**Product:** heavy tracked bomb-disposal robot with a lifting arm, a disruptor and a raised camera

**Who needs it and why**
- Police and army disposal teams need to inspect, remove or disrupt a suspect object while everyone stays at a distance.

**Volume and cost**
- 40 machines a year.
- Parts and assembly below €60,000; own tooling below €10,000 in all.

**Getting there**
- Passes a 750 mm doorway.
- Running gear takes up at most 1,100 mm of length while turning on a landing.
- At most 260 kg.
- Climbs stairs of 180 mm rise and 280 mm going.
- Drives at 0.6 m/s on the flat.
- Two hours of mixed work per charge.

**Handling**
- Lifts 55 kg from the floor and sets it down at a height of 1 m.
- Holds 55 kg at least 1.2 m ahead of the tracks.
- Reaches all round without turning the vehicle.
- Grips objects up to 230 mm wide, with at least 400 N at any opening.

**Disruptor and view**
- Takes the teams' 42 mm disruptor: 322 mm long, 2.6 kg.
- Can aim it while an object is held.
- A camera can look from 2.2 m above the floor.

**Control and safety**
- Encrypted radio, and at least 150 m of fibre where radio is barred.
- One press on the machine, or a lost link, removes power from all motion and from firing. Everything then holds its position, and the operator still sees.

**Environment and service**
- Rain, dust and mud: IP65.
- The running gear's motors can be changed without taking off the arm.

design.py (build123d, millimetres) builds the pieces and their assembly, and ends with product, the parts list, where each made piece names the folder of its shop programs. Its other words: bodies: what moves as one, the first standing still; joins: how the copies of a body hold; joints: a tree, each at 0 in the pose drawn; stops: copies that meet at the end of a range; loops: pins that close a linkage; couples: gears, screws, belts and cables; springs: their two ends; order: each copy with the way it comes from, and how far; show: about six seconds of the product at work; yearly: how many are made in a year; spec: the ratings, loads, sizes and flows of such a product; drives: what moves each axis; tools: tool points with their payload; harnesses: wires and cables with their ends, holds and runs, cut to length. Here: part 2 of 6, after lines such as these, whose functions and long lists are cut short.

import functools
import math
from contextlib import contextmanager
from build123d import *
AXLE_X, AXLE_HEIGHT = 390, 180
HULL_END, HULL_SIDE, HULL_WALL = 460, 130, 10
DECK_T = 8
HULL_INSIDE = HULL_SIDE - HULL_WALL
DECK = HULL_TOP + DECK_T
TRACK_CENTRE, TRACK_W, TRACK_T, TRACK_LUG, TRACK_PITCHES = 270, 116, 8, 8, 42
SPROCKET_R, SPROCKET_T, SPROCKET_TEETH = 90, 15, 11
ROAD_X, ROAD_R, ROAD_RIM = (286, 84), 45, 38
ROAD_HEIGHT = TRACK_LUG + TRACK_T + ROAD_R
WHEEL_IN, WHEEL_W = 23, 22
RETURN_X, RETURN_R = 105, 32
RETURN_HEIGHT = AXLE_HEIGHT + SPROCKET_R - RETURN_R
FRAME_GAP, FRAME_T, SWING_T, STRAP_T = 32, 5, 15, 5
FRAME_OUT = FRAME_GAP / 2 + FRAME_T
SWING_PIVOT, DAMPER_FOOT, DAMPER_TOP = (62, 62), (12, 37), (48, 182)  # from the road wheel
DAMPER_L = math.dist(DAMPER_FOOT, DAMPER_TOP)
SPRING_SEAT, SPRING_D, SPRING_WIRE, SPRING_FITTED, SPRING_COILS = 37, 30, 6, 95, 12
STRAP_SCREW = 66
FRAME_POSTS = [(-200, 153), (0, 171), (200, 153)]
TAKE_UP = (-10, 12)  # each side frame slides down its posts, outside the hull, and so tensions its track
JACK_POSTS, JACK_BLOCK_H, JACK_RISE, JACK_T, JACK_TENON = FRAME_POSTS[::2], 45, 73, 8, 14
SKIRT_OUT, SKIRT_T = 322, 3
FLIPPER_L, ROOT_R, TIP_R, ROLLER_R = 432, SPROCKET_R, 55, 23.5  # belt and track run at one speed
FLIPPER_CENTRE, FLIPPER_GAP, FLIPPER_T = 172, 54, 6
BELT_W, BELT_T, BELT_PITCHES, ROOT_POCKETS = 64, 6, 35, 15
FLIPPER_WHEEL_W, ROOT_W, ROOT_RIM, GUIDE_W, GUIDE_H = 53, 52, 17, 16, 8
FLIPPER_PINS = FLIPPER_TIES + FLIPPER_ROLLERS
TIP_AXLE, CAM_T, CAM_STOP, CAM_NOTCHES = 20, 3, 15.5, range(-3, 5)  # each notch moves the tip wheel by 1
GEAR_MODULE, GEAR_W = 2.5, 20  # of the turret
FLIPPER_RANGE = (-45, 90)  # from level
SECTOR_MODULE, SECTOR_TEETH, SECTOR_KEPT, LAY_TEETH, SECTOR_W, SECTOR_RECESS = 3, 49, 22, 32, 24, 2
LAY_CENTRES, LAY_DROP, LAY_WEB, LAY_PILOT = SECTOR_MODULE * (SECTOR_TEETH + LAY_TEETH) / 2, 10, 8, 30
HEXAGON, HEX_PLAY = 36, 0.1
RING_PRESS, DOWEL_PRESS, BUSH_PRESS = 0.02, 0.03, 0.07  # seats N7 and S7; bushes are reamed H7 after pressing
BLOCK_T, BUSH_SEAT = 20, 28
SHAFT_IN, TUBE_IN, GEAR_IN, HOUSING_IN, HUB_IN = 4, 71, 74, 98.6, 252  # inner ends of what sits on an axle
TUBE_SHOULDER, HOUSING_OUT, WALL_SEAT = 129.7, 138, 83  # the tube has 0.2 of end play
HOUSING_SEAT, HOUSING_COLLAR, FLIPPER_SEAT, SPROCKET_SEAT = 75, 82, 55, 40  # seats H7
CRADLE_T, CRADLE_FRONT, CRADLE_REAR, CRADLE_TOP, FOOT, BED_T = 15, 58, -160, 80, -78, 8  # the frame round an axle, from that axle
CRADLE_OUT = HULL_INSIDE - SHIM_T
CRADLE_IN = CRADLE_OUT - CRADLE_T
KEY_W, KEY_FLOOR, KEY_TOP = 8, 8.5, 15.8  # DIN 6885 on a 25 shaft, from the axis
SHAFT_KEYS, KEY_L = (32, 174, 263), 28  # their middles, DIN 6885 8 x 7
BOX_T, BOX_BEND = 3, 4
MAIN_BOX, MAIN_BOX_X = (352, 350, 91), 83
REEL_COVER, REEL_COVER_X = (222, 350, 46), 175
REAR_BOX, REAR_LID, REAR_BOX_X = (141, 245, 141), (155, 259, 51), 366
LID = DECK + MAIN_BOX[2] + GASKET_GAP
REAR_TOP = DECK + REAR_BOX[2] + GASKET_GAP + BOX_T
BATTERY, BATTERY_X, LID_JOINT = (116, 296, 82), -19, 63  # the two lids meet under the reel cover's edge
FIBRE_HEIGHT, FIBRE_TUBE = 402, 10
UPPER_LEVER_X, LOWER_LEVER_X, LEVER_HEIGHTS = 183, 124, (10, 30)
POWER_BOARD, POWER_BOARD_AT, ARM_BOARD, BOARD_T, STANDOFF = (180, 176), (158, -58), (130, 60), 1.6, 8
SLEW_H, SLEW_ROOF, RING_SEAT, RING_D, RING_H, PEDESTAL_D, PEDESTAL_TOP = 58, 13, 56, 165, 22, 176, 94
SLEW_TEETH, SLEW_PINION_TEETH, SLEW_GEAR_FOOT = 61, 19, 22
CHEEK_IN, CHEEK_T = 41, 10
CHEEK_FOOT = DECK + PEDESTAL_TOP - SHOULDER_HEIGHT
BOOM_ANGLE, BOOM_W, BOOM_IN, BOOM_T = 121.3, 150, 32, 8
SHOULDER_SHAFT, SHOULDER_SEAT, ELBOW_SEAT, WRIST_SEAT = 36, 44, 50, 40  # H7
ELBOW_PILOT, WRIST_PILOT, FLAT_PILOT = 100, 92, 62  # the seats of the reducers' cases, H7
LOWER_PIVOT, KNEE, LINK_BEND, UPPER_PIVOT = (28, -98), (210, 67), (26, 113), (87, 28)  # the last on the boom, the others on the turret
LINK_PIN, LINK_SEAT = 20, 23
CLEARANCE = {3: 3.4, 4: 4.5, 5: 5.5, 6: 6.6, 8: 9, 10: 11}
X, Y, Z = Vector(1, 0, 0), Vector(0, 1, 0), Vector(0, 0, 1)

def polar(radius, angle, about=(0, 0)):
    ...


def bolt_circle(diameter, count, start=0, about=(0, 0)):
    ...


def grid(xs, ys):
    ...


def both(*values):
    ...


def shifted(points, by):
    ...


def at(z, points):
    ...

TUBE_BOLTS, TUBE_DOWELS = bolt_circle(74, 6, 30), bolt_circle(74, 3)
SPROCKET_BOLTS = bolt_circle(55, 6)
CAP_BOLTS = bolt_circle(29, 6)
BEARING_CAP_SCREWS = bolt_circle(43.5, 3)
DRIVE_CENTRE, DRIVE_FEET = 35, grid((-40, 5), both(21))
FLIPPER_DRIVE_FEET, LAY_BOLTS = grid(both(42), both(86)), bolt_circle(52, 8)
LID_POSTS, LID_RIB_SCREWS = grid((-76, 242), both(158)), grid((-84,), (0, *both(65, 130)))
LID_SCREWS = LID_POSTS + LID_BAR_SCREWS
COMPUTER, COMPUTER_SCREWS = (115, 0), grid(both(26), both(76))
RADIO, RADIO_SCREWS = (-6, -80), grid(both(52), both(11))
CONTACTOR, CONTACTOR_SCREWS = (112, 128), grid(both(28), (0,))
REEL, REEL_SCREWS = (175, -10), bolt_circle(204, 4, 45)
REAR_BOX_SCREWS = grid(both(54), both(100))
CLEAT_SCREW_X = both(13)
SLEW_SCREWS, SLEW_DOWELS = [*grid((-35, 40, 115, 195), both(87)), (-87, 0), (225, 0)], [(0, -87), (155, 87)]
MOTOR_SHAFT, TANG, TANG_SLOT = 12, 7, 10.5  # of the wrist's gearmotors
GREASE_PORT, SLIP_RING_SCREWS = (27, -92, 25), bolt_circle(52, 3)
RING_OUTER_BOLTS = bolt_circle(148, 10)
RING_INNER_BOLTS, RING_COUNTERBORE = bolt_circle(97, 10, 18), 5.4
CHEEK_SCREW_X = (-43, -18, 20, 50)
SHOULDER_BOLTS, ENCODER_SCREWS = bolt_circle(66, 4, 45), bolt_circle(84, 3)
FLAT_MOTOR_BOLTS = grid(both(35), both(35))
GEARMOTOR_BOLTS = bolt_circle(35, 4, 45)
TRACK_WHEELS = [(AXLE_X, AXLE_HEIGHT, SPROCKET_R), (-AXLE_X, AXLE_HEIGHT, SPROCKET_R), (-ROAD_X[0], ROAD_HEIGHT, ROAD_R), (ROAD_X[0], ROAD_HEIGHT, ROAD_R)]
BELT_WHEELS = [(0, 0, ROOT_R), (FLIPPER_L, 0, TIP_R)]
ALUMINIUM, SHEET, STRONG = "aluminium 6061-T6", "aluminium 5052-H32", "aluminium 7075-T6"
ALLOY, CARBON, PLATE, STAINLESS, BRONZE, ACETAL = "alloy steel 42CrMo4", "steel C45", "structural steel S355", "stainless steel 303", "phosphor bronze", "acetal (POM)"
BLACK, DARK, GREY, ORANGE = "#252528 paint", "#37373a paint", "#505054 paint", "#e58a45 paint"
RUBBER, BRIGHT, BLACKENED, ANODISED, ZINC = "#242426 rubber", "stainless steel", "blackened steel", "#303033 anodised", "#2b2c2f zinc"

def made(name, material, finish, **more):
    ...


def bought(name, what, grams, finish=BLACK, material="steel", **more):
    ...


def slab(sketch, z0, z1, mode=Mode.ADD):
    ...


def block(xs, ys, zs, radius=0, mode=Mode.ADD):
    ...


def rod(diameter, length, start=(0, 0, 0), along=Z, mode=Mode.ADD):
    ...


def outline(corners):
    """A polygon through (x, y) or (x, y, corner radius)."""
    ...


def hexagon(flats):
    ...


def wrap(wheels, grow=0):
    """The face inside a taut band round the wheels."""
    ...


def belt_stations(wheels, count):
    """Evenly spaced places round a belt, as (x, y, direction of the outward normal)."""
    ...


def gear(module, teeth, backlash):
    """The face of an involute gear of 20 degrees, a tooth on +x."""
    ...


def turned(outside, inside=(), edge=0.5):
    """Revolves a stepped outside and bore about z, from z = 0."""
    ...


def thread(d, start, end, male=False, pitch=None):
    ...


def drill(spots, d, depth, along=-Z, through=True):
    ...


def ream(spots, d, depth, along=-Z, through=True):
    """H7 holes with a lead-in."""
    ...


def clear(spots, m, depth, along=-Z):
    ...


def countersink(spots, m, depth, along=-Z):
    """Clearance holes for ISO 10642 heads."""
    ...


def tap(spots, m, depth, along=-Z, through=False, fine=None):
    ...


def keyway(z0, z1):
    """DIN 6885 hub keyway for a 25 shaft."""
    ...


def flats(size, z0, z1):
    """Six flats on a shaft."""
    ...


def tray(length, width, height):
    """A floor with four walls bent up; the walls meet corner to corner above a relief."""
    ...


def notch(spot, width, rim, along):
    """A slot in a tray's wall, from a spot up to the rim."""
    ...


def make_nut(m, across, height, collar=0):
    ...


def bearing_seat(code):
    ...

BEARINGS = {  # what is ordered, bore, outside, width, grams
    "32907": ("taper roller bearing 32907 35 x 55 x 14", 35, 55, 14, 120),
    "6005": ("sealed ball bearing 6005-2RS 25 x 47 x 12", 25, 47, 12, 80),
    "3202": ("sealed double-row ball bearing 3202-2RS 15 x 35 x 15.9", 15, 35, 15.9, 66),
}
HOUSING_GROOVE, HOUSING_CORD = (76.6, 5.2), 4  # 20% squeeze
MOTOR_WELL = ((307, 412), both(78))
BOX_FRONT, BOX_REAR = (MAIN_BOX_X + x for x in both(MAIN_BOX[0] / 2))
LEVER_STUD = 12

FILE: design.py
@made("Battery lid", SHEET, DARK)
def make_battery_lid():
    with BuildPart() as lid:
        block((BOX_FRONT - 4, LID_JOINT - 0.3), both(MAIN_BOX[1] / 2 + 3), (0, BOX_T), 2)
        clear(at(BOX_T, [p for p in LID_SCREWS if p[0] < LID_JOINT]), 5, BOX_T)
        clear(at(BOX_T, LID_RIB_SCREWS), 4, BOX_T)
    return lid.part


@made("Lid rib", ALUMINIUM, "aluminium")
def make_lid_rib():  # keeps the lid's long edge down on its gasket
    with BuildPart() as rib:
        block(both(5), both(5), (0, 280))
        tap([(0, 5, 140 + y) for _, y in LID_RIB_SCREWS], 4, 10, -Y, through=True)
    return rib.part


@made("Reel cover", SHEET, DARK)
def make_reel_cover():  # lifts off once its levers are slack
    length, width, height = REEL_COVER
    with BuildPart() as cover:
        tray(*REEL_COVER)
        for s in (-1, 1):
            notch((UPPER_LEVER_X - REEL_COVER_X, s * width / 2, height - LEVER_HEIGHTS[1]), CLEARANCE[6], height, Y * -s)
        notch((length / 2, 0, LID + BOX_T + height - FIBRE_HEIGHT), FIBRE_TUBE + 1, height, -X)
    return cover.part


FIBRE_ENDS = 272, REAR_BOX_X + REAR_LID[0] / 2 + 12


@made("Fibre guide", "stainless steel 304", BRIGHT)
def make_fibre_guide():  # leads the fibre straight from the reel to the tail
    with BuildPart() as tube:
        rod(FIBRE_TUBE, FIBRE_ENDS[1] - FIBRE_ENDS[0])
        Hole(FIBRE_TUBE / 2 - 2)
    return tube.part


@bought("Fibre trumpet", "polished ceramic trumpet guide, flare radius 30, for a 10 tube", 22, "#1c1c1e plastic", "ceramic")
def make_fibre_trumpet():
    flare = [polar(30, angle, (33, 10)) for angle in (180, 147, 115)]
    with BuildPart() as trumpet:
        with BuildSketch(Plane.XZ):
            with BuildLine():
                ThreePointArc(*flare)
                Polyline(flare[0], (FIBRE_TUBE / 2 + 0.05, 10), (FIBRE_TUBE / 2 + 0.05, 0), (8, 0), (8, 18), (22, 34), flare[2])
            make_face()
        revolve(axis=Axis.Z)
    return trumpet.part


@made("Cleat", ALUMINIUM, "aluminium")
def make_cleat():
    with BuildPart() as cleat:
        block(both(20), (0, 38), (0, 10), 2)
        tap(at(10, grid((0,), LEVER_HEIGHTS)), 6, 10, through=True)
        tap([(x, 0, 5) for x in CLEAT_SCREW_X], 5, 11, Y)
    return cleat.part


@bought("Clamp lever", "flat indexing clamp lever M6 x 12, 110 long, stainless", 70, "#d8d8da paint")
def make_clamp_lever():
    with BuildPart() as lever:
        block((0, 103), both(8), (4, 9), 1.5)  # swings clear of the lid's edge
        rod(18, 11)
        rod(10, 2, (0, 0, 9), mode=Mode.SUBTRACT)
        drill(at(9, grid((16, 26), both(3.5))), 3, 5)
        rod(6, LEVER_STUD, along=-Z)
        thread(6, (0, 0, 0), (0, 0, -LEVER_STUD), male=True)
    return lever.part


REAR_PORTS, STOP_PORT = grid(both(78), (60,)), (0, 45)  # camera, charge socket and stop button: across, and height


@made("Rear box", SHEET, BLACK)
def make_rear_box():
    with BuildPart() as box:
        tray(*REAR_BOX)
        block([x - REAR_BOX_X for x in MOTOR_WELL[0]], MOTOR_WELL[1], (0, BOX_T), 6, Mode.SUBTRACT)
        clear(at(BOX_T, REAR_BOX_SCREWS), 5, BOX_T)
        for s in (-1, 1):
            drill([(s * REAR_BOX[0] / 2, 0, FIBRE_HEIGHT - DECK)], FIBRE_TUBE + 0.2, BOX_T, X * -s)
        drill([(REAR_BOX[0] / 2, y, z) for y, z in REAR_PORTS], 16.4, BOX_T, -X)
        drill([(REAR_BOX[0] / 2, *STOP_PORT)], 22.3, BOX_T, -X)  # IEC 60947-5-1
    return box.part


@made("Rear lid", SHEET, DARK)
def make_rear_lid():
    with BuildPart() as lid:
        tray(*REAR_LID)
        clear(at(BOX_T, REAR_BOX_SCREWS), 5, BOX_T)
        for s in (-1, 1):
            notch((s * REAR_LID[0] / 2, 0, REAR_TOP - FIBRE_HEIGHT), FIBRE_TUBE + 1, REAR_LID[2], X * -s)
    return lid.part


def make_hexagon_spacer(m, across, length, stud):
    with BuildPart() as spacer:
        slab(hexagon(across), 0, length)
        rod(m, stud, along=-Z)
        thread(m, (0, 0, 0), (0, 0, -stud), male=True)
        tap([(0, 0, length)], m, stud + 0.5)
    return spacer.part


bought("Rear pillar", "hexagon spacer M5 x 140, male and female, steel", 60, BRIGHT)(functools.partial(make_hexagon_spacer, 5, 8, REAR_TOP - DECK - 2 * BOX_T, 10))
bought("Standoff", "hexagon spacer M3 x 8, male and female, brass", 2, "brass", "brass")(functools.partial(make_hexagon_spacer, 3, 5.5, STANDOFF, 5))


def bulkhead_stem(length):
    rod(16, length, along=-Z)
    thread(16, (0, 0, 0), (0, 0, -length), male=True, pitch=1)


@bought("Panel nut", "panel nut M16 x 1, nickel-plated brass", 4, BRIGHT)
def make_panel_nut():
    thread(16, (0, 0, 0), (0, 0, 4), pitch=1)
    return make_nut(16, 19, 4)


@bought("Antenna", "glass-fibre rod antenna, 400 long, with a spring foot, on a 50 ohm type N bulkhead elbow with a coaxial tail", 190, "#1c1c1e plastic", "glass fibre")
def make_antenna():
    with BuildPart() as antenna:
        bulkhead_stem(17)
        rod(22, 30)
        for d, foot, top in ((16, 0, 44), (12, 44, 84), (10, 84, 412), (13, 412, 418)):
            rod(d, top - foot, (0, foot, 20), Y)
        thread(16, (0, 24, 20), (0, 44, 20), male=True, pitch=1)
    return antenna.part


@bought("Antenna collar", "type N coupling nut, nickel-plated", 14, BRIGHT)
def make_antenna_collar():
    with BuildPart() as collar:
        turned([(21, 14)], [(16, 14)], edge=1)
        thread(16, (0, 0, 0), (0, 0, 14), pitch=1)
    return collar.part


@bought("Breather", "pressure-balancing vent M16 x 1, IP67", 15)
def make_breather():
    with BuildPart() as vent:
        bulkhead_stem(17)
        rod(22, 8)
    return vent.part


@bought("Charge socket", "capped 2-pole panel socket M16, IP67, 60 V 10 A", 25)
def make_charge_socket():
    with BuildPart() as socket:
        bulkhead_stem(10)
        rod(22, 14)
    return socket.part


@bought("Rear camera", "flush driving camera 12 V 1 W, IP67, M16 stem", 40)
def make_rear_camera():
    with BuildPart() as camera:
        bulkhead_stem(10)
        rod(28, 16)
        rod(16, 2, (0, 0, 14), mode=Mode.SUBTRACT)
    return camera.part


@bought("Stop button", "emergency stop switch 22 mm, 2 NC in series, latching mushroom, IP65", 50, "#c0281e plastic", "PC")
def make_stop_button():  # on the tail, 120 from the nearest belt
    with BuildPart() as button:
        turned([(29, 8), (20, 14), (38, 26)], edge=2)
        rod(22, 30, along=-Z)
        thread(22, (0, 0, 0), (0, 0, -30), male=True, pitch=1)
    return button.part


@bought("Key switch", "key switch 22 mm, 1 NO, IP65", 55, BRIGHT)
def make_key_switch():
    with BuildPart() as switch:
        turned([(29, 6), (22, 12)], edge=1)
        block(both(1), both(4), (6, 12), mode=Mode.SUBTRACT)
        rod(22, 30, along=-Z)
        thread(22, (0, 0, 0), (0, 0, -30), male=True, pitch=1)
    return switch.part


@bought("Ring nut", "panel nut M22 x 1", 6, BRIGHT)
def make_ring_nut():
    thread(22, (0, 0, 0), (0, 0, 4), pitch=1)
    return make_nut(22, 27, 4)


@bought("Computer", "fanless vehicle computer 48 V 12 W with CAN, 3 relay outputs, a watchdog relay, 3 sense inputs, inclination sensor, 5-channel video encoder and 2 PoE ports", 520, "aluminium", "aluminium")
def make_computer():
    with BuildPart() as computer:
        block(both(35), both(68), (0, 48), 4)
        block(both(35), both(83), (0, 2.5), 4)
        for y in range(-56, 57, 8):
            block(both(35), (y - 2, y + 2), (40, 48), mode=Mode.SUBTRACT)
        clear(at(2.5, COMPUTER_SCREWS), 4, 2.5)
    return computer.part


@bought("Radio", "encrypted 2 x 2 MIMO data and video radio, PoE 6 W", 260, GREY, "aluminium")
def make_radio():
    with BuildPart() as radio:
        block(both(45), both(18), (0, 54), 3)
        block(both(58), both(18), (0, 2.5), 3)
        clear(at(2.5, RADIO_SCREWS), 4, 2.5)
    return radio.part


@bought("Contactor", "sealed DC contactor 80 V 100 A with a mirror contact, coil 12 V 3 W", 130, "#dcdcd4 plastic", "PA6")
def make_contactor():
    with BuildPart() as contactor:
        rod(40, 44)
        slab(wrap([(x, 0, 8) for x, _ in CONTACTOR_SCREWS]), 0, 2.5)
        clear(at(2.5, CONTACTOR_SCREWS), 4, 2.5)
        for y in both(11):
            rod(5, 10, (0, y, 44))
    return contactor.part


@bought("Fibre reel", "automatic fibre reel cassette, 200 m, with media converter, PoE 5 W, IP65", 2600, GREY, "aluminium")
def make_fibre_reel():
    with BuildPart() as reel:
        rod(186, 38)
        block((-64, 25), (0, 96), (0, 38), 6)
        for point in REEL_SCREWS:
            slab(wrap([(0, 0, 12), (*point, 8)]), 0, 2)
        rod(150, 2, (0, 0, 36), mode=Mode.SUBTRACT)
        clear(at(2, REEL_SCREWS), 4, 2)
    return reel.part


# ---------------------------------------------------------------- drives in the hull

TRACK_DRIVE = "brushless servo gearmotor 48 V 500 W, hollow-shaft hypoid gearbox 40:1, with brake, encoder and CAN driver"
FLIPPER_DRIVE = "twin-output brushless servo gearmotor 48 V 400 W, 1000:1: a worm between two RV-25N cycloidal reducers (each 133 across, 341 N m at 5 rpm, 612 peak) with a slip clutch before each, brake, absolute encoder and CAN driver"
FLIPPER_CASE, FLIPPER_BARREL, FLIPPER_BARREL_END = 67, -30, 200
LAY_FLANGE = GEAR_IN + (SECTOR_W - LAY_WEB) / 2


@bought("Track motor", TRACK_DRIVE, 6200, GREY)
def make_track_motor():
    with BuildPart() as motor:
        slab(outline([(-52, FOOT), (16, FOOT), (50, -50, 8), (50, 60, 20), (-52, 60)]), -33, 33)
        for d, foot, top in ((66, 60, 170), (60, 170, 195), (56, 195, 232)):
            rod(d, top - foot, (-16, foot, 0), Y)
        Hole(22.55)
        rod(60.2, 20.1, (0, 0, -10.05), mode=Mode.SUBTRACT)
        tap([(x, FOOT, z) for x, z in DRIVE_FEET], 8, 14, Y)
    return motor.part


@bought("Track motor output", TRACK_DRIVE, 550, BRIGHT)
def make_track_motor_output():
    with BuildPart() as output:
        rod(45, 67, (0, 0, -33.5))
        rod(60, 20, (0, 0, -10))
        Hole(12.5)
        keyway(-33.5, 33.5)
    return output.part


@bought("Flipper motor", FLIPPER_DRIVE, 8600, GREY)
def make_flipper_motor():  # its foot reaches under the pinions, close to the cheeks
    foot, half = FOOT + LAY_DROP, GEAR_IN - 3
    with BuildPart() as motor:
        block(both(54), (foot, -44), both(96))
        rod(SECTOR_MODULE * (LAY_TEETH + 2) + 4, 200, (0, 0, -100), mode=Mode.SUBTRACT)
        rod(2 * FLIPPER_CASE - 1, 2 * half, (0, 0, -half))
        block(both(8), (0, FLIPPER_CASE), both(half))
        for d, near, far in ((68, 40, 95), (66, 95, 175), (60, 175, FLIPPER_BARREL_END)):
            rod(d, far - near, (-near, FLIPPER_BARREL, 0), -X)
        Hole(35.05)
        tap([(x, foot, z) for x, z in FLIPPER_DRIVE_FEET], 8, 14, Y)
    return motor.part


@bought("Flipper motor output", FLIPPER_DRIVE, 2400, BRIGHT)
def make_flipper_motor_output():
    with BuildPart() as output:
        for d, half in ((70, LAY_FLANGE), (LAY_PILOT - 0.1, LAY_FLANGE + 5)):
            rod(d, 2 * half, (0, 0, -half))
        for s in (-1, 1):
            tap(at(s * LAY_FLANGE, LAY_BOLTS), 8, 14, Z * -s)
    return output.part


GEAR_BACKLASH = 0.15
SECTOR_HUB, SECTOR_MIDDLE = 58, 180 - sum(FLIPPER_RANGE) / 2  # the last from the flipper


def sector_blank():
    """The flipper gear's outline before its teeth are cut."""
    tip, half = SECTOR_MODULE * (SECTOR_TEETH + 2) / 2, 180 * SECTOR_KEPT / SECTOR_TEETH
    flank = [(2 * tip, 30), (2 * tip, half), (tip - 16, half), (SECTOR_HUB / 2 - 1, 125)]
    with BuildSketch(mode=Mode.PRIVATE) as blank:
        add(outline([polar(r, SECTOR_MIDDLE + s * a) for s in (1, -1) for r, a in flank[::s]]))
        Circle(tip, mode=Mode.INTERSECT)
        Circle(SECTOR_HUB / 2)
    return blank.sketch


def sector_recess():
    """A seat that goes more than half round the bush's flange, so that the gear hangs there until the tube enters."""
    with BuildSketch(mode=Mode.PRIVATE) as recess:
        Circle(SECTOR_HUB / 2 + 0.25)
        with Locations(polar(-22, SECTOR_MIDDLE)):
            Rectangle(24, 80, rotation=SECTOR_MIDDLE)
    return recess.sketch


@made("Flipper gear", ALLOY, BLACKENED)
def make_flipper_gear():  # a sector, turned over for the other side; one flipper alone under 880 N m puts 12 kN on it, 460 MPa at the roots
    with BuildPart() as sector:
        slab(sector_blank(), 0, SECTOR_W)
        slab(Rot(0, 0, SECTOR_MIDDLE + 180 / SECTOR_TEETH) * gear(SECTOR_MODULE, SECTOR_TEETH, GEAR_BACKLASH), 0, SECTOR_W, Mode.INTERSECT)
        for z in (0, SECTOR_W - SECTOR_RECESS):
            slab(sector_recess(), z, z + SECTOR_RECESS, Mode.SUBTRACT)
        slab(hexagon(HEXAGON + HEX_PLAY), 0, SECTOR_W, Mode.SUBTRACT)
        drill(at(SECTOR_W, [polar(48, SECTOR_MIDDLE + a) for a in both(19, 57)]), 22, SECTOR_W)
    return sector.part


@made("Flipper pinion", ALLOY, BLACKENED)
def make_flipper_pinion():
    recess = (SECTOR_W - LAY_WEB) / 2
    with BuildPart() as pinion:
        turned([(SECTOR_MODULE * (LAY_TEETH + 2), SECTOR_W)], [(72, recess), (LAY_PILOT, recess + LAY_WEB), (72, SECTOR_W)], edge=0.3)
        slab(gear(SECTOR_MODULE, LAY_TEETH, GEAR_BACKLASH), 0, SECTOR_W, Mode.INTERSECT)
        clear(at(recess + LAY_WEB, LAY_BOLTS), 8, LAY_WEB)
    return pinion.part


@made("Shaft cap", "stainless steel 304", BRIGHT)
def make_shaft_cap():
    with BuildPart() as cap:
        rod(42, 3)
        clear([(0, 0, 3)], 10, 3)
    return cap.part


@made("Bearing housing", ALUMINIUM, ANODISED)
def make_bearing_housing():  # two flanged bushes, a lip seal, and an O-ring in the hull's wall; collar and circlip hold it in the cheek
    fit, groove = HOUSING_SEAT - 0.04, [HULL_INSIDE + (HULL_WALL + w) / 2 for w in both(HOUSING_GROOVE[1])]
    outside = [(fit, CRADLE_IN - 2.65), (72, CRADLE_IN), (fit, CRADLE_OUT), (HOUSING_COLLAR, groove[0]), (HOUSING_GROOVE[0], groove[1]), (HOUSING_COLLAR, HOUSING_OUT)]
    inside = [(50 - RING_PRESS, TUBE_SHOULDER - 2.6), (62, HOUSING_OUT - 8), (70 - RING_PRESS, HOUSING_OUT)]
    with BuildPart() as housing:
        turned(*([(d, z - HOUSING_IN) for d, z in steps] for steps in (outside, inside)), edge=0.8)
    return housing.part


@made("Flipper tube", ALLOY, ZINC)
def make_flipper_tube():  # slides into its bushes by hand; their edges bear 65 MPa with 880 N m on one flipper
    hub = GEAR_IN + SECTOR_RECESS - TUBE_IN, GEAR_IN + SECTOR_W - SECTOR_RECESS - TUBE_IN
    with BuildPart() as tube:
        outside = [(35, hub[0] - 1.6), (31.5, hub[0]), (39.9, hub[1]), (44.96, TUBE_SHOULDER - TUBE_IN), (FLIPPER_SEAT - 0.03, 74), (90, 89)]
        turned(outside, [(BUSH_SEAT, 20), (26, 32), (33, 68), (35, 75), (38, 77), (bearing_seat("6005"), 89)])
        flats(HEXAGON, *hub)
        tap(at(89, TUBE_BOLTS), 6, 15, through=True)
        ream(at(89, TUBE_DOWELS), 8 - DOWEL_PRESS, 15)
    return tube.part


@made("Tube bush", BRONZE, "bronze")
def make_tube_bush():
    with BuildPart() as bush:
        turned([(BUSH_SEAT + BUSH_PRESS, 20)], [(25, 20)], edge=0.3)
    return bush.part


@made("Wheel shaft", ALLOY, ZINC)
def make_wheel_shaft():
    with BuildPart() as shaft:
        turned([(24.95, 65.5), (23.9, 66.8), (24.95, 143), (25.01, 156), (30, 158), (24.97, 279)])
        for middle in SHAFT_KEYS:
            with BuildSketch(Plane((KEY_FLOOR, 0, middle), Z, X)):
                SlotOverall(KEY_L, KEY_W)
            extrude(amount=5, mode=Mode.SUBTRACT)
        tap([(0, 0, 279)], 10, 20)
    return shaft.part


HUB_SEAT, HUB_FLANGE, ROOT_HUB_IN, ROOT_WEB = TRACK_CENTRE + SPROCKET_T / 2 - HUB_IN, 6, 162, 12
HUB_L = HUB_SEAT + HUB_FLANGE


@made("Shaft sleeve", CARBON, ZINC)
def make_shaft_sleeve():
    length = HUB_IN - ROOT_HUB_IN - HUB_L
    with BuildPart() as sleeve:
        turned([(31.93, length)], [(25, length)])
    return sleeve.part


# ---------------------------------------------------------------- flippers


@made("Flipper plate", ALUMINIUM, ORANGE)
def make_flipper_plate():
    with BuildPart() as plate:
        slab(wrap([(0, 0, ROOT_R - 12), (440, 0, 44)]), 0, FLIPPER_T)
        windows = [outline([(363, -20, 4), (386, -19, 4), (386, 19, 4), (363, 20, 4)]), wrap([(FLIPPER_L - 4, 0, 4.5), (464, 0, 4.5)])]
        windows.append(outline([(70, -43, 4), (98, -43, 4), (107, 0, 80), (98, 43, 4), (70, 43, 4), (80, 0, 60)]))
        for s in (-1, 1):
            windows.append(outline([(247, s * 12, 3), (328, s * 12, 3), (328, s * 23, 3), (247, s * 29, 3)]))
            windows.append(outline([(140, s * 14, 3), (215, s * 14, 3), (215, s * 32, 3), (140, s * 39, 3)]))
        for window in windows:
            slab(window, 0, FLIPPER_T, Mode.SUBTRACT)
        Hole(FLIPPER_SEAT / 2)
        countersink(at(FLIPPER_T, TUBE_BOLTS), 6, FLIPPER_T)
        ream(at(FLIPPER_T, TUBE_DOWELS), 8, FLIPPER_T)
        ream([(FLIPPER_L - CAM_STOP, 0, FLIPPER_T)], 5 - DOWEL_PRESS, FLIPPER_T)
        drill(at(FLIPPER_T, FLIPPER_PINS), 8.4, FLIPPER_T)
    return plate.part


@made("Flipper bush", BRONZE, "bronze")
def make_flipper_bush():
    with BuildPart() as bush:
        turned([(FLIPPER_SEAT + 4, 2), (FLIPPER_SEAT + BUSH_PRESS, 2 + FLIPPER_T)], [(32, 2 + FLIPPER_T)])
    return bush.part


def tapped_pin(diameter, length):
    turned([(diameter - 0.1, length)])
    tap([(0, 0, length)], 8, 13)
    tap([(0, 0, 0)], 8, 13, Z)


@made("Flipper pin", STRONG, ANODISED)
def make_flipper_pin():
    with BuildPart() as pin:
        tapped_pin(14, FLIPPER_GAP)
    return pin.part


@made("Tip axle", STAINLESS, BRIGHT)
def make_tip_axle():
    with BuildPart() as axle:
        tapped_pin(TIP_AXLE, FLIPPER_GAP - 2 * CAM_T)
    return axle.part


@made("Snail cam", "stainless steel 304", BRIGHT)
def make_snail_cam():  # props the tip axle on a pin in the plate, and is pushed round through the slot
    notches = [polar(CAM_STOP + k, 180 + 36 * k) for k in CAM_NOTCHES]
    first, last = CAM_NOTCHES[0] - 0.7, CAM_NOTCHES[-1] + 0.5
    with BuildPart() as cam:
        slab(outline([polar(CAM_STOP + first, 180 + 36 * first), *notches, polar(CAM_STOP + last, 180 + 36 * last)]), 0, CAM_T)
        for centre in notches:
            rod(5.02, CAM_T, (*centre, 0), mode=Mode.SUBTRACT)
        drill([(0, 0, CAM_T)], 8.1, CAM_T)
    return cam.part


def guide_wheel(radius, bore, recess, depth):
    """A wheel with a groove for the belt's drive lugs and a recess in each face."""
    land, width = (FLIPPER_WHEEL_W - GUIDE_W) / 2 - 1, FLIPPER_WHEEL_W
    turned([(2 * radius, land), (2 * (radius - GUIDE_H - 1), width - land), (2 * radius, width)], [(recess, depth), (bore, width - depth), (recess, width)])


@made("Flipper roller", ACETAL, "#a9a9ac plastic")
def make_flipper_roller():
    with BuildPart() as roller:
        guide_wheel(ROLLER_R, 14, 36, 3)
        drill(at(FLIPPER_WHEEL_W - 3, bolt_circle(27, 6)), 7, 8, through=False)
        drill(at(3, bolt_circle(27, 6)), 7, 8, Z, through=False)
    return roller.part


@made("Tip wheel", ACETAL, "#8c8c90 plastic")
def make_tip_wheel():
    with BuildPart() as wheel:
        guide_wheel(TIP_R, TIP_AXLE, 48, 5)
        drill(at(FLIPPER_WHEEL_W, bolt_circle(68, 8)), 16, FLIPPER_WHEEL_W)
        drill(at(FLIPPER_WHEEL_W, bolt_circle(96, 16)), 8, 10, through=False)
        drill(at(0, bolt_circle(96, 16)), 8, 10, Z, through=False)
    return wheel.part


ROOT_BAND = 158  # the seat of the loose rim


@made("Root wheel", ALUMINIUM, ANODISED)
def make_root_wheel():  # on a keyed steel hub, like the sprocket
    face = ROOT_HUB_IN + HUB_SEAT - FLIPPER_CENTRE + ROOT_W / 2
    with BuildPart() as wheel:
        turned([(2 * ROOT_R, ROOT_W - ROOT_RIM), (ROOT_BAND + 0.09, ROOT_W)], [(2 * ROOT_R - 12, ROOT_RIM - 4), (ROOT_BAND - 10, face - ROOT_WEB), (SPROCKET_SEAT, face), (ROOT_BAND - 10, ROOT_W)])
        with BuildSketch(Plane.XY.offset(ROOT_RIM)):
            with PolarLocations(ROOT_R, ROOT_POCKETS):
                RectangleRounded(2 * GUIDE_H + 2, 15, 4.5)
        extrude(amount=ROOT_W, mode=Mode.SUBTRACT)
        drill(at(face, bolt_circle(110, 10)), 25, ROOT_WEB)
        tap(at(face, SPROCKET_BOLTS), 5, ROOT_WEB, through=True)
    return wheel.part


@made("Root wheel rim", ALUMINIUM, ANODISED)
def make_root_wheel_rim():  # shrunk on
    with BuildPart() as rim:
        turned([(2 * ROOT_R, ROOT_RIM)], [(ROOT_BAND, ROOT_RIM)])
    return rim.part


@bought("Flipper belt", "corded rubber track belt 64 x 37.8 x 35 with drive lugs", 1170, RUBBER, "rubber")
def make_flipper_belt():
    with BuildPart() as lug:
        slab(outline([(BELT_T - 2, -8), (BELT_T + 9, -5), (BELT_T + 9, 5), (BELT_T - 2, 8)]), -BELT_W / 2, BELT_W / 2)
        for z in both(0.1 * BELT_W, 0.3 * BELT_W):
            block((BELT_T + 6, BELT_T + 9), both(8), (z - 1.5, z + 1.5), mode=Mode.SUBTRACT)
        slab(outline([(-GUIDE_H, -4), (BELT_T - 1, -6), (BELT_T - 1, 6), (-GUIDE_H, 4)]), -GUIDE_W / 2, GUIDE_W / 2)
    with BuildPart() as belt:
        slab(wrap(BELT_WHEELS, BELT_T) - wrap(BELT_WHEELS), -BELT_W / 2, BELT_W / 2)
        with Locations(*[Location((x, y, 0), angle) for x, y, angle in belt_stations(BELT_WHEELS, BELT_PITCHES)]):
            add(lug.part)
    return belt.part


# ---------------------------------------------------------------- main running gear


@bought("Track", "steel-corded rubber track belt 116 x 52 x 42 with guide horns", 7500, RUBBER, "rubber")
def make_track():
    edge = TRACK_W / 2
    with BuildPart() as pitch:
        for s in (-1, 1):
            tread = [(2, edge), (2, 30), (10, 20), (10, 3), (25, 3), (25, 26), (24, edge)]
            extrude(Plane.YZ.offset(TRACK_T - 5) * outline([(s * u, s * v) for u, v in tread]).face(), TRACK_LUG + 5, dir=X)
            slab(outline([(-10, -4), (2, -9), (2, 9), (-10, 4)]), s * 16 - 4, s * 16 + 4)
    places = [Location((x, y, 0), angle) for x, y, angle in belt_stations(TRACK_WHEELS, TRACK_PITCHES)]
    with BuildPart() as track:
        slab(wrap(TRACK_WHEELS, TRACK_T) - wrap(TRACK_WHEELS), -edge, edge)
        with Locations(*places):
            add(pitch.part)
            Box(2 * TRACK_T + 1, 19, SPROCKET_T + 3, mode=Mode.SUBTRACT)
        slab(wrap(TRACK_WHEELS, TRACK_T + TRACK_LUG), -edge, edge, Mode.INTERSECT)
    return track.part


@made("Sprocket", STRONG, ANODISED)
def make_sprocket():
    with BuildPart() as sprocket:
        with BuildSketch() as face:
            Circle(75)
            Circle(36, mode=Mode.SUBTRACT)
            with PolarLocations(55, 6):
                Rectangle(60, 15, mode=Mode.SUBTRACT)
            fillet(face.vertices(), 5)
        windows = extrude(amount=SPROCKET_T, mode=Mode.PRIVATE)
        with BuildSketch():
            Circle(SPROCKET_R)
            with PolarLocations(SPROCKET_R, SPROCKET_TEETH):
                Polygon((-2, -8.5), (7.5, -5), (7.5, 5), (-2, 8.5), align=None)
            Circle(SPROCKET_SEAT / 2, mode=Mode.SUBTRACT)
        extrude(amount=SPROCKET_T)
        add(windows, mode=Mode.SUBTRACT)
        tap(at(SPROCKET_T, SPROCKET_BOLTS), 5, SPROCKET_T, through=True)
    return sprocket.part


@made("Sprocket hub", CARBON, DARK)
def make_sprocket_hub():
    with BuildPart() as hub:
        turned([(SPROCKET_SEAT - 0.06, HUB_SEAT), (68, HUB_L)], [(25, HUB_L)])
        keyway(0, HUB_L)
        clear(at(HUB_L, SPROCKET_BOLTS), 5, HUB_FLANGE)
    return hub.part


def stations(offset):
    """A point that is given from the front road wheels, at all four stations."""
    return [(s * (offset[0] - x), ROAD_HEIGHT + offset[1]) for x in ROAD_X for s in (1, -1)]


STRAP_POSTS = stations((DAMPER_TOP[0] + STRAP_SCREW, DAMPER_TOP[1]))[:2]


@made("Strap post", STAINLESS, BRIGHT)
def make_strap_post():
    with BuildPart() as post:
        turned([(16, FRAME_GAP)])
        tap([(0, 0, FRAME_GAP)], 8, FRAME_GAP, through=True)
    return post.part


@made("Frame plate", ALUMINIUM, BLACK)
def make_frame_plate():
    with BuildPart() as plate:
        half = [(241, 106, 14), (241, 140, 20), (228, 205, 20), (258, 228, 8), (258, 257, 10)]
        slab(outline(half + [(-x, y, r) for x, y, r in half[::-1]]), 0, FRAME_T)
        for x in both(115):
            block((x - 58, x + 58), (140, 215), (0, FRAME_T), 15, Mode.SUBTRACT)
        for x, y in stations(DAMPER_TOP)[:2]:
            slab(wrap([(x - 7, y, 5.2), (x + 7, y, 5.2)]), 0, FRAME_T, Mode.SUBTRACT)
        clear(at(FRAME_T, STRAP_POSTS), 8, FRAME_T)
        for x, y in FRAME_POSTS:
            slab(wrap([(x, y + end, 8.1) for end in TAKE_UP]), 0, FRAME_T, Mode.SUBTRACT)
        for x, y in shifted(JACK_POSTS, (0, JACK_RISE)):
            block([x + u for u in both(JACK_TENON / 2 + 0.2)], (y, y + JACK_T + 0.4), (0, FRAME_T), mode=Mode.SUBTRACT)
        ream(at(FRAME_T, stations(SWING_PIVOT) + stations(DAMPER_TOP)[2:]), 10, FRAME_T)
        ream(at(FRAME_T, grid(both(RETURN_X), (RETURN_HEIGHT,))), 12, FRAME_T)
    return plate.part


POST_IN, BOSS_FLOOR, BOSS_L = HULL_INSIDE - 19, 8, 32


@made("Post boss", STRONG, ANODISED)
def make_post_boss():  # spreads a post's moment over the hull's wall
    with BuildPart() as boss:
        turned([(76, 12), (44, BOSS_L)], [(16.5, BOSS_FLOOR), (27.96, BOSS_L)], edge=0.8)
    return boss.part


@made("Frame post", CARBON, ZINC)
def make_frame_post():
    inner, outer = (TRACK_CENTRE + z - POST_IN for z in both(FRAME_OUT + 3))
    with BuildPart() as post:
        turned([(16, 17, "thread"), (13, 21), (15.95, HULL_SIDE + BOSS_FLOOR - POST_IN), (28, inner), (15.95, outer - 4), (13, outer), (16, outer + 17, "thread"), (12, SKIRT_OUT - POST_IN)])
        tap([(0, 0, SKIRT_OUT - POST_IN)], 6, 11)
    return post.part


@made("Frame spacer", ALUMINIUM, ANODISED)
def make_frame_spacer():
    with BuildPart() as spacer:
        turned([(34, FRAME_GAP)], [(16.5, FRAME_GAP)])
    return spacer.part


@made("Jack block", ALUMINIUM, ANODISED)
def make_jack_block():  # spaces the frame plates on an end post, and is the nut of the track's tensioning screw
    with BuildPart() as nut:
        block(both(12.5), (-12, JACK_BLOCK_H), (0, FRAME_GAP))
        drill([(0, 0, FRAME_GAP)], 16.5, FRAME_GAP)
        tap([(0, JACK_BLOCK_H, FRAME_GAP / 2)], 8, JACK_BLOCK_H - 7, -Y, through=True)
    return nut.part

@made("Jack bridge", "stainless steel 304", BRIGHT)
def make_jack_bridge():  # tenoned into both frame plates; the screw draws it, and the road wheels with it, down
    with BuildPart() as bridge:
        block(both(11), both(FRAME_GAP / 2 - 0.3), (0, JACK_T))
        block(both(JACK_TENON / 2), both(FRAME_OUT - 0.3), (0, JACK_T))
        clear([(0, 0, JACK_T)], 8, JACK_T)
    return bridge.part


PIN_END = FRAME_OUT + STRAP_T


@made("Frame pin", STAINLESS, BRIGHT)
def make_frame_pin():
    with BuildPart() as pin:
        turned([(9.97, PIN_END - FRAME_GAP / 2), (11.95, PIN_END + FRAME_GAP / 2), (9.97, 2 * PIN_END)], edge=0.3)
    return pin.part


@made("Tension strap", PLATE, DARK)
def make_tension_strap():
    with BuildPart() as strap:
        slab(wrap([(0, 0, 13), (STRAP_SCREW + 12, 0, 13)]), 0, STRAP_T)
        slab(wrap([(STRAP_SCREW - 36, 0, 4.3), (STRAP_SCREW + 7, 0, 4.3)]), 0, STRAP_T, Mode.SUBTRACT)
        ream([(0, 0, STRAP_T)], 10, STRAP_T)
    return strap.part


@made("Swing arm", STRONG, ANODISED)
def make_swing_arm():
    with BuildPart() as arm:
        slab(wrap([(0, 0, 26), (*SWING_PIVOT, 15), (*DAMPER_FOOT, 10)]), 0, SWING_T)
        Hole(bearing_seat("3202") / 2)
        ream([(*SWING_PIVOT, SWING_T)], 18, SWING_T)
        ream([(*DAMPER_FOOT, SWING_T)], 8 - DOWEL_PRESS, SWING_T)
        clear(at(SWING_T, BEARING_CAP_SCREWS), 3, SWING_T)
    return arm.part


ROAD_BEARING, BEARING_CAP_T = BEARINGS["3202"][3] / 2, 3


@made("Bearing cap", STAINLESS, BRIGHT)
def make_bearing_cap():  # two, screwed to each other through the arm, shut the wheel bearing in
    with BuildPart() as cap:
        turned([(51, BEARING_CAP_T)], [(35.6, ROAD_BEARING - SWING_T / 2), (30, BEARING_CAP_T)], edge=0)
        clear(at(BEARING_CAP_T, BEARING_CAP_SCREWS), 3, BEARING_CAP_T)
        tap([(-x, y, BEARING_CAP_T) for x, y in BEARING_CAP_SCREWS], 3, BEARING_CAP_T, through=True)
    return cap.part


@made("Swing bush", BRONZE, "bronze")
def make_swing_bush():  # one from each side; their collars hold the arm between the frame plates
    length = FRAME_GAP / 2 - 0.6
    with BuildPart() as bush:
        turned([(18 + BUSH_PRESS, SWING_T / 2 - 0.5), (22, length)], [(12, length)])
    return bush.part


DAMPER = "coil-over shock absorber 150 between eyes, 20 stroke, with end stops; spring 90 N/mm, free length 99.6"


@bought("Damper body", DAMPER, 130, BLACKENED)
def make_damper_body():
    with BuildPart() as body:
        block(both(12), both(8), (-8, SPRING_SEAT - 4))
        block(both(SWING_T / 2 + 0.1), both(8), (-8, SPRING_SEAT - 5), mode=Mode.SUBTRACT)
        rod(SPRING_D, 4, (0, 0, SPRING_SEAT - 4))
        rod(17, 76, (0, 0, SPRING_SEAT))
        rod(8.05, 70, (0, 0, SPRING_SEAT + 12), mode=Mode.SUBTRACT)
        rod(14.1, 25, (0, 0, SPRING_SEAT + 24), mode=Mode.SUBTRACT)
        rod(8.05, 24, (-12, 0, 0), X, Mode.SUBTRACT)
    return body.part


@bought("Damper rod", DAMPER, 70, BLACKENED)
def make_damper_rod():
    seat = SPRING_SEAT + SPRING_FITTED
    with BuildPart() as piston:
        rod(8, DAMPER_L - SPRING_SEAT - 40, (0, 0, SPRING_SEAT + 40))
        rod(14, 5, (0, 0, SPRING_SEAT + 40))
        rod(SPRING_D, 4, (0, 0, seat))
        rod(20, FRAME_GAP - 0.4, (0.2 - FRAME_GAP / 2, 0, DAMPER_L), X)
        rod(12, FRAME_GAP, (-FRAME_GAP / 2, 0, DAMPER_L), X, Mode.SUBTRACT)
    return piston.part


def make_coil_spring(outside, wire, length, coils):
    with BuildPart() as spring:
        coil = Edge.make_helix(length / coils, length, (outside - wire) / 2)
        with BuildSketch(Plane(coil @ 0, z_dir=coil % 0)):
            Circle(wire / 2)
        sweep(path=coil, is_frenet=True)
        block(both(outside), both(outside), (0, length), mode=Mode.INTERSECT)  # ground ends
    return spring.part


bought("Suspension spring", DAMPER, 195, BLACKENED, "spring steel")(functools.partial(make_coil_spring, SPRING_D, SPRING_WIRE, SPRING_FITTED, SPRING_COILS))


ROAD_FACE = WHEEL_IN + WHEEL_W - 3


@made("Road wheel", ALUMINIUM, ANODISED)
def make_road_wheel():
    back, face, rim = (z - ROAD_BEARING for z in (WHEEL_IN, ROAD_FACE, WHEEL_IN + WHEEL_W))
    with BuildPart() as wheel:
        turned([(21, back), (2 * ROAD_RIM, rim)], [(15, face), (68, rim)], edge=0.3)
        drill(at(face, bolt_circle(55, 8)), 10, face - back)
        tap(at(face, CAP_BOLTS), 3, 7)
    return wheel.part


@made("Road tyre", "rubber NR", "#343436 rubber")
def make_road_tyre():
    with BuildPart() as tyre:
        rod(2 * ROAD_R, WHEEL_W - 1)
        fillet(tyre.edges().filter_by(GeomType.CIRCLE), 2)
        Hole(ROAD_RIM)
    return tyre.part


AXLE_TAIL = 16


@made("Road axle", STAINLESS, BRIGHT)
def make_road_axle():  # its head is the hub cap
    head = AXLE_TAIL + 2 * ROAD_FACE
    with BuildPart() as axle:
        turned([(12, AXLE_TAIL + 1, "thread"), (9.4, AXLE_TAIL + 5), (14.98, AXLE_TAIL + 33), (15, head), (40, head + 3)], edge=0.3)
        clear(at(head + 3, CAP_BOLTS), 3, 3)
    return axle.part


@made("Return roller", ACETAL, "#333336 plastic")
def make_return_roller():
    with BuildPart() as roller:
        turned([(22, 1.8), (2 * RETURN_R, WHEEL_W + 1.8)], [(12, WHEEL_W - 1.2), (52, WHEEL_W + 1.8)], edge=0.3)
        with BuildSketch() as windows:
            Circle(24.5)
            Circle(13, mode=Mode.SUBTRACT)
            with PolarLocations(18, 4, 25):
                Rectangle(20, 7, mode=Mode.SUBTRACT)
            fillet(windows.vertices(), 3.5)
        extrude(amount=WHEEL_W, mode=Mode.SUBTRACT)
    return roller.part


RETURN_END = ROAD_FACE + 0.2


@made("Return axle", STAINLESS, BRIGHT)
def make_return_axle():
    with BuildPart() as axle:
        turned([(11.92, RETURN_END - FRAME_GAP / 2), (18, RETURN_END + FRAME_GAP / 2), (11.92, 2 * RETURN_END)], edge=0.3)
        tap([(0, 0, 2 * RETURN_END)], 8, 13)
        tap([(0, 0, 0)], 8, 13, Z)
    return axle.part


@made("Side plate", SHEET, ORANGE)
def make_side_plate():
    with BuildPart() as plate:
        with BuildSketch():
            with Locations((0, 161)):
                Rectangle(580, 144)
            for points, radius in ((grid(both(AXLE_X), (174,)), 119), (grid(both(RETURN_X), (243,)), 47), (stations((0, 0))[:2], 55), (stations((0, 0))[2:], 61)):
                with Locations(*points):
                    Circle(radius, mode=Mode.SUBTRACT)
        extrude(amount=SKIRT_T)
        clear(at(SKIRT_T, FRAME_POSTS), 6, SKIRT_T)
    return plate.part


# ---------------------------------------------------------------- turret


@made("Slew housing", ALUMINIUM, DARK)
def make_slew_housing():
    with BuildPart() as housing:
        slab(outline([(-92, -92, 50), (230, -92, 20), (230, 92, 20), (-92, 92, 50)]), 0, SLEW_H)
        slab(outline([(-82, -82, 34), (220, -82, 10), (220, 82, 10), (-82, 82, 34)]), 0, SLEW_H - SLEW_ROOF, Mode.SUBTRACT)
        Hole(62)
        rod(RING_D + 0.08, SLEW_H, (0, 0, RING_SEAT), mode=Mode.SUBTRACT)  # centres the bearing
        tap(at(RING_SEAT, RING_OUTER_BOLTS), 5, RING_SEAT + SLEW_ROOF - SLEW_H, through=True)
        tap(at(0, SLEW_SCREWS), 5, 10, Z)
        ream(at(0, SLEW_DOWELS), 5, 6, Z, through=False)
        tap([GREASE_PORT], 8, 10, Y, through=True)
    return housing.part


SLEW_RING = "sealed crossed-roller slewing bearing RU124, 80 x 165 x 22"


@bought("Slew bearing outer ring", SLEW_RING, 1600, BRIGHT)
def make_slew_outer_ring():
    with BuildPart() as ring:
        turned([(165, RING_H)], [(120.1, RING_H)])
        with Locations(*at(RING_H, RING_OUTER_BOLTS)):
            CounterBoreHole(2.75, 4.75, RING_COUNTERBORE)
    return ring.part


@bought("Slew bearing inner ring", SLEW_RING, 1000, BRIGHT)
def make_slew_inner_ring():
    with BuildPart() as ring:
        turned([(120, RING_H)], [(80, RING_H)])
        clear(at(RING_H, RING_INNER_BOLTS), 5, RING_H)
    return ring.part


PEDESTAL_H, PEDESTAL_T, RING_PILOT, GEAR_FLANGE = PEDESTAL_TOP - SLEW_H - 1, 10, 4, 8


@made("Turret spacer", ALUMINIUM, "aluminium")
def make_turret_spacer():
    top = RING_PILOT + PEDESTAL_TOP - PEDESTAL_T - RING_SEAT - RING_H
    with BuildPart() as spacer:
        turned([(79.96, RING_PILOT), (114, top), (79.96, top + 1.8)], [(66, top + 1.8)])
        clear(at(top, RING_INNER_BOLTS), 5, top - RING_PILOT)
    return spacer.part


@made("Slew gear", ALLOY, BLACKENED)
def make_slew_gear():  # 6.1 kN on the teeth at the drive's peak: 400 MPa at the pinion's root
    seat = RING_SEAT - SLEW_GEAR_FOOT
    top = seat + RING_PILOT
    with BuildPart() as wheel:
        turned([(GEAR_MODULE * (SLEW_TEETH + 2), GEAR_W), (119, seat), (79.9, top)], [(130, GEAR_W - 6), (108, seat - GEAR_FLANGE), (66, top)], edge=0.3)
        slab(gear(GEAR_MODULE, SLEW_TEETH, GEAR_BACKLASH), 0, top, Mode.INTERSECT)
        clear(at(seat, RING_INNER_BOLTS), 5, GEAR_FLANGE)
    return wheel.part


SLEW_SHAFT, SLEW_KEYWAY, SLEW_PINION_HUB = 20, (6, 12.8), 10  # DIN 6885: width, and depth from the axis


@made("Slew pinion", ALLOY, BLACKENED)
def make_slew_pinion():
    top = SLEW_PINION_HUB + GEAR_W
    with BuildPart() as pinion:
        turned([(36, SLEW_PINION_HUB), (GEAR_MODULE * (SLEW_PINION_TEETH + 2), top)], [(SLEW_SHAFT, top)], edge=0.3)
        slab(gear(GEAR_MODULE, SLEW_PINION_TEETH, GEAR_BACKLASH), 0, top, Mode.INTERSECT)
        block((0, SLEW_KEYWAY[1]), both(SLEW_KEYWAY[0] / 2), (0, top), mode=Mode.SUBTRACT)
        tap([(-18, 0, SLEW_PINION_HUB / 2)], 5, 8.5, X, through=True)
    return pinion.part


FLAT_W, SLEW_BARREL = 36, (87, 60, 48)  # the slew motor stands beside its reducer, up into the housing: place, diameter and rise
SLEW_DRIVE = "brushless servo gearmotor 48 V 150 W, 60 mm motor beside a spur and cycloidal reducer of size 110, 340:1, 80 N m, 150 peak, keyed shaft, with brake, multi-turn encoder and CAN driver"


def flat_case(side, nose, bore):
    block(both(side / 2), both(side / 2), (0, FLAT_W), side / 2 - 35)
    rod(FLAT_PILOT - 0.03, nose, along=-Z)
    Hole(bore / 2 + 0.05)
    tap(at(FLAT_W, FLAT_MOTOR_BOLTS), 6, FLAT_W, through=True)


@bought("Slew motor", SLEW_DRIVE, 3000, GREY)
def make_slew_motor():
    x, diameter, rise = SLEW_BARREL
    with BuildPart() as motor:
        block((30, x + 31), both(36), (0, FLAT_W), 12)
        rod(diameter, rise, (x, 0, 0), -Z)
        flat_case(110, 18, 40)
    return motor.part


@bought("Slew motor shaft", SLEW_DRIVE, 350, BRIGHT)
def make_slew_motor_shaft():
    end = DECK_T + SLEW_GEAR_FOOT + GEAR_W
    with BuildPart() as shaft:
        rod(40, 44, (0, 0, -20))
        rod(SLEW_SHAFT - 0.02, end, along=-Z)
        block((0, SLEW_KEYWAY[1] - 0.3), both(SLEW_KEYWAY[0] / 2 - 0.01), (2 - end, -22))
    return shaft.part


SLIP_RING = "capsule slip ring with leads: 4 ways of 20 A, 9 of 2 A and 4 coaxial of 75 ohm; the rotor's leads are potted in its neck, IP65"


@bought("Slip ring", SLIP_RING, 190, DARK, "aluminium")
def make_slip_ring():
    with BuildPart() as stator:
        turned([(62, 3), (38, 82)])
        rod(38, 16, along=-Z)
        rod(28.1, 60, (0, 0, 22), mode=Mode.SUBTRACT)
        clear(at(3, SLIP_RING_SCREWS), 4, 3)
    return stator.part


SLIP_RING_L = DECK_T + PEDESTAL_TOP + 5


@bought("Slip ring rotor", SLIP_RING, 110, DARK, "aluminium")
def make_slip_ring_rotor():
    with BuildPart() as rotor:
        rod(28, SLIP_RING_L - 22.1, (0, 0, 22.1))
    return rotor.part


GEARMOTOR_L = 112


def make_gearmotor(gearbox):
    with BuildPart() as motor:
        for d, near, far in ((21.97, -2, 0), (gearbox, 0, 48), (40, 48, 88), (42, 88, GEARMOTOR_L)):
            rod(d, far - near, (0, 0, -far))
        rod(MOTOR_SHAFT + 0.05, 22, (0, 0, -20), mode=Mode.SUBTRACT)
        tap(at(0, GEARMOTOR_BOLTS), 4, 10)
    return motor.part


def make_gearmotor_shaft(keyed):
    with BuildPart() as shaft:
        rod(MOTOR_SHAFT - 0.02, 49, (0, 0, -20))
        if keyed:
            block((0, 7.5), both(1.99), (11, 27))
        else:
            for s in (-1, 1):
                block((s * TANG / 2, s * MOTOR_SHAFT), both(MOTOR_SHAFT), (17, 29), mode=Mode.SUBTRACT)
    return shaft.part


for axis, size, grams, rating in (("Roll", 52, 1080, "60 W, planetary gearbox 230:1, 25 N m, keyed shaft on reinforced bearings"), ("Grip", 42, 780, "100 W, planetary gearbox 113:1, 15 N m, tang shaft")):
    what = f"brushless servo gearmotor {size} mm 48 V {rating}, with brake, multi-turn encoder and CAN driver"
    bought(f"{axis} motor", what, grams, GREY)(functools.partial(make_gearmotor, size))
    bought(f"{axis} motor shaft", what, 40, BRIGHT)(functools.partial(make_gearmotor_shaft, axis == "Roll"))

CHEEK_SCREWS = grid([-x for x in CHEEK_SCREW_X], both(CHEEK_IN + CHEEK_T / 2))


@made("Pedestal", ALUMINIUM, DARK)
def make_pedestal():
    with BuildPart() as pedestal:
        turned([(PEDESTAL_D, PEDESTAL_H)], [(RING_D + 2, PEDESTAL_H - PEDESTAL_T), (80, PEDESTAL_H - 8), (42, PEDESTAL_H)], edge=1.5)
        tap(at(PEDESTAL_H, RING_INNER_BOLTS), 5, PEDESTAL_T, through=True)
        countersink(at(PEDESTAL_H - PEDESTAL_T, CHEEK_SCREWS), 6, PEDESTAL_T, Z)
    return pedestal.part


CAMERA_SCREWS = grid((52,), (CHEEK_FOOT + 27, CHEEK_FOOT + 39))
BACK_SCREWS = grid((-47,), (CHEEK_FOOT + 28, CHEEK_FOOT + 52))
LAMP_SCREWS = grid((-7, 8), (CHEEK_FOOT + 9,))


def cheek():
    slab(outline([(-53, CHEEK_FOOT), (60, CHEEK_FOOT), (60, -85, 10), (41, -45, 10), (41, 0), (-41, 0), (-41, -30, 6), (-53, -38, 3)]), 0, CHEEK_T)
    rod(82, CHEEK_T)
    rod(SHOULDER_SHAFT, CHEEK_T, mode=Mode.SUBTRACT)
    ream([(*LOWER_PIVOT, CHEEK_T)], LINK_SEAT - RING_PRESS, CHEEK_T)
    tap([(x, CHEEK_FOOT, CHEEK_T / 2) for x in CHEEK_SCREW_X], 6, 17, Y)


@made("Near cheek", STRONG, GREY)
def make_near_cheek():
    with BuildPart() as plate:
        cheek()
    return plate.part


@made("Far cheek", STRONG, GREY)
def make_far_cheek():
    with BuildPart() as plate:
        cheek()
        countersink(at(CHEEK_T, CAMERA_SCREWS + BACK_SCREWS), 4, CHEEK_T)
        tap(at(CHEEK_T, LAMP_SCREWS), 4, CHEEK_T, through=True)
    return plate.part


@made("Turret back", ALUMINIUM, GREY)
def make_turret_back():
    with BuildPart() as back:
        block(both(CHEEK_IN), (0, 62), (0, 10), 1)
        tap([(-CHEEK_IN, y - CHEEK_FOOT, 5) for _, y in BACK_SCREWS], 4, 9, X)
    return back.part


DRIVE_CAMERA = "wide-angle driving camera block 12 V 2 W, IP67"


@bought("Drive camera", DRIVE_CAMERA, 220, GREY, "aluminium")
def make_drive_camera():
    with BuildPart() as camera:
        slab(outline([(26, 0), (60, 0), (60, 44), (52, 54), (40, 54), (40, 38), (26, 38)]), 0.3 - CHEEK_IN, CHEEK_IN)
        block((58, 60), (8, 40), both(36), mode=Mode.SUBTRACT)
        tap([(x, y - CHEEK_FOOT, CHEEK_IN) for x, y in CAMERA_SCREWS], 4, 8)
    return camera.part


@bought("Drive camera window", DRIVE_CAMERA, 8, "#101012 plastic", "PC")
def make_drive_camera_window():
    with BuildPart() as window:
        block((58, 59.5), (8, 40), both(36))
    return window.part


LAMP, LAMP_AT = "LED work lamp 12 V 3 W on a bracket, IP67", (70, 63, 38)


@bought("Lamp", LAMP, 170, BLACK, "aluminium")
def make_lamp():
    x, y, z = LAMP_AT
    with BuildPart() as lamp:
        block((-14, 50), (2, 16), (0, 3))
        block((34, 50), (2, 8), (0, z + 4))
        block((34, 50), (2, y), (z - 4, z + 4))
        rod(42, 44, (x - 44, y, z), X)
        rod(35, 2, (x - 2, y, z), X, Mode.SUBTRACT)
        clear([(u, v - CHEEK_FOOT, 3) for u, v in LAMP_SCREWS], 4, 3)
    return lamp.part


@bought("Lamp lens", LAMP, 5, "#f4f4f4 plastic", "PC")
def make_lamp_lens():
    with BuildPart() as lens:
        rod(35, 2, LAMP_AT, -X)
    return lens.part


# ---------------------------------------------------------------- boom and its linkage

SHOULDER_L = 2 * (CHEEK_IN + CHEEK_T)


@made("Shoulder shaft", ALLOY, ZINC)
def make_shoulder_shaft():
    with BuildPart() as shaft:
        turned([(SHOULDER_SHAFT + 0.07, CHEEK_T), (SHOULDER_SHAFT - 0.05, SHOULDER_L)], [(20, SHOULDER_L)])
        tap(at(SHOULDER_L, CAP_BOLTS), 3, 7)
        tap(at(0, CAP_BOLTS), 3, 7, Z)
    return shaft.part


@made("Shoulder cap", SHEET, GREY)
def make_shoulder_cap():
    with BuildPart() as cap:
        rod(48, 3)
        Hole(10)
        clear(at(3, CAP_BOLTS), 3, 3)
    return cap.part


DRUM_FLOOR, DRIVER_ENDS, SOCKET_Z, TRUNK_Y = 10, (295, 400), -10, 50
SIGNAL_Z, POWER_Z, HEAD_SOCKETS = -14, 17, (-21, -1.5, 19)  # the trunk's two sockets at the driver's foot, and three at its head


@made("Shoulder drum", ALUMINIUM, GREY)
def make_shoulder_drum():
    with BuildPart() as drum:
        turned([(122, 48)], [(SHOULDER_SHAFT + 2, DRUM_FLOOR), (114, 48)])
        drill([(61, 0, BOOM_IN + SOCKET_Z)], 16, 5, -X)  # cable way
        tap(at(0, SHOULDER_BOLTS), 6, DRUM_FLOOR, Z, through=True)
        tap(at(DRUM_FLOOR, ENCODER_SCREWS), 4, DRUM_FLOOR, through=True)
    return drum.part
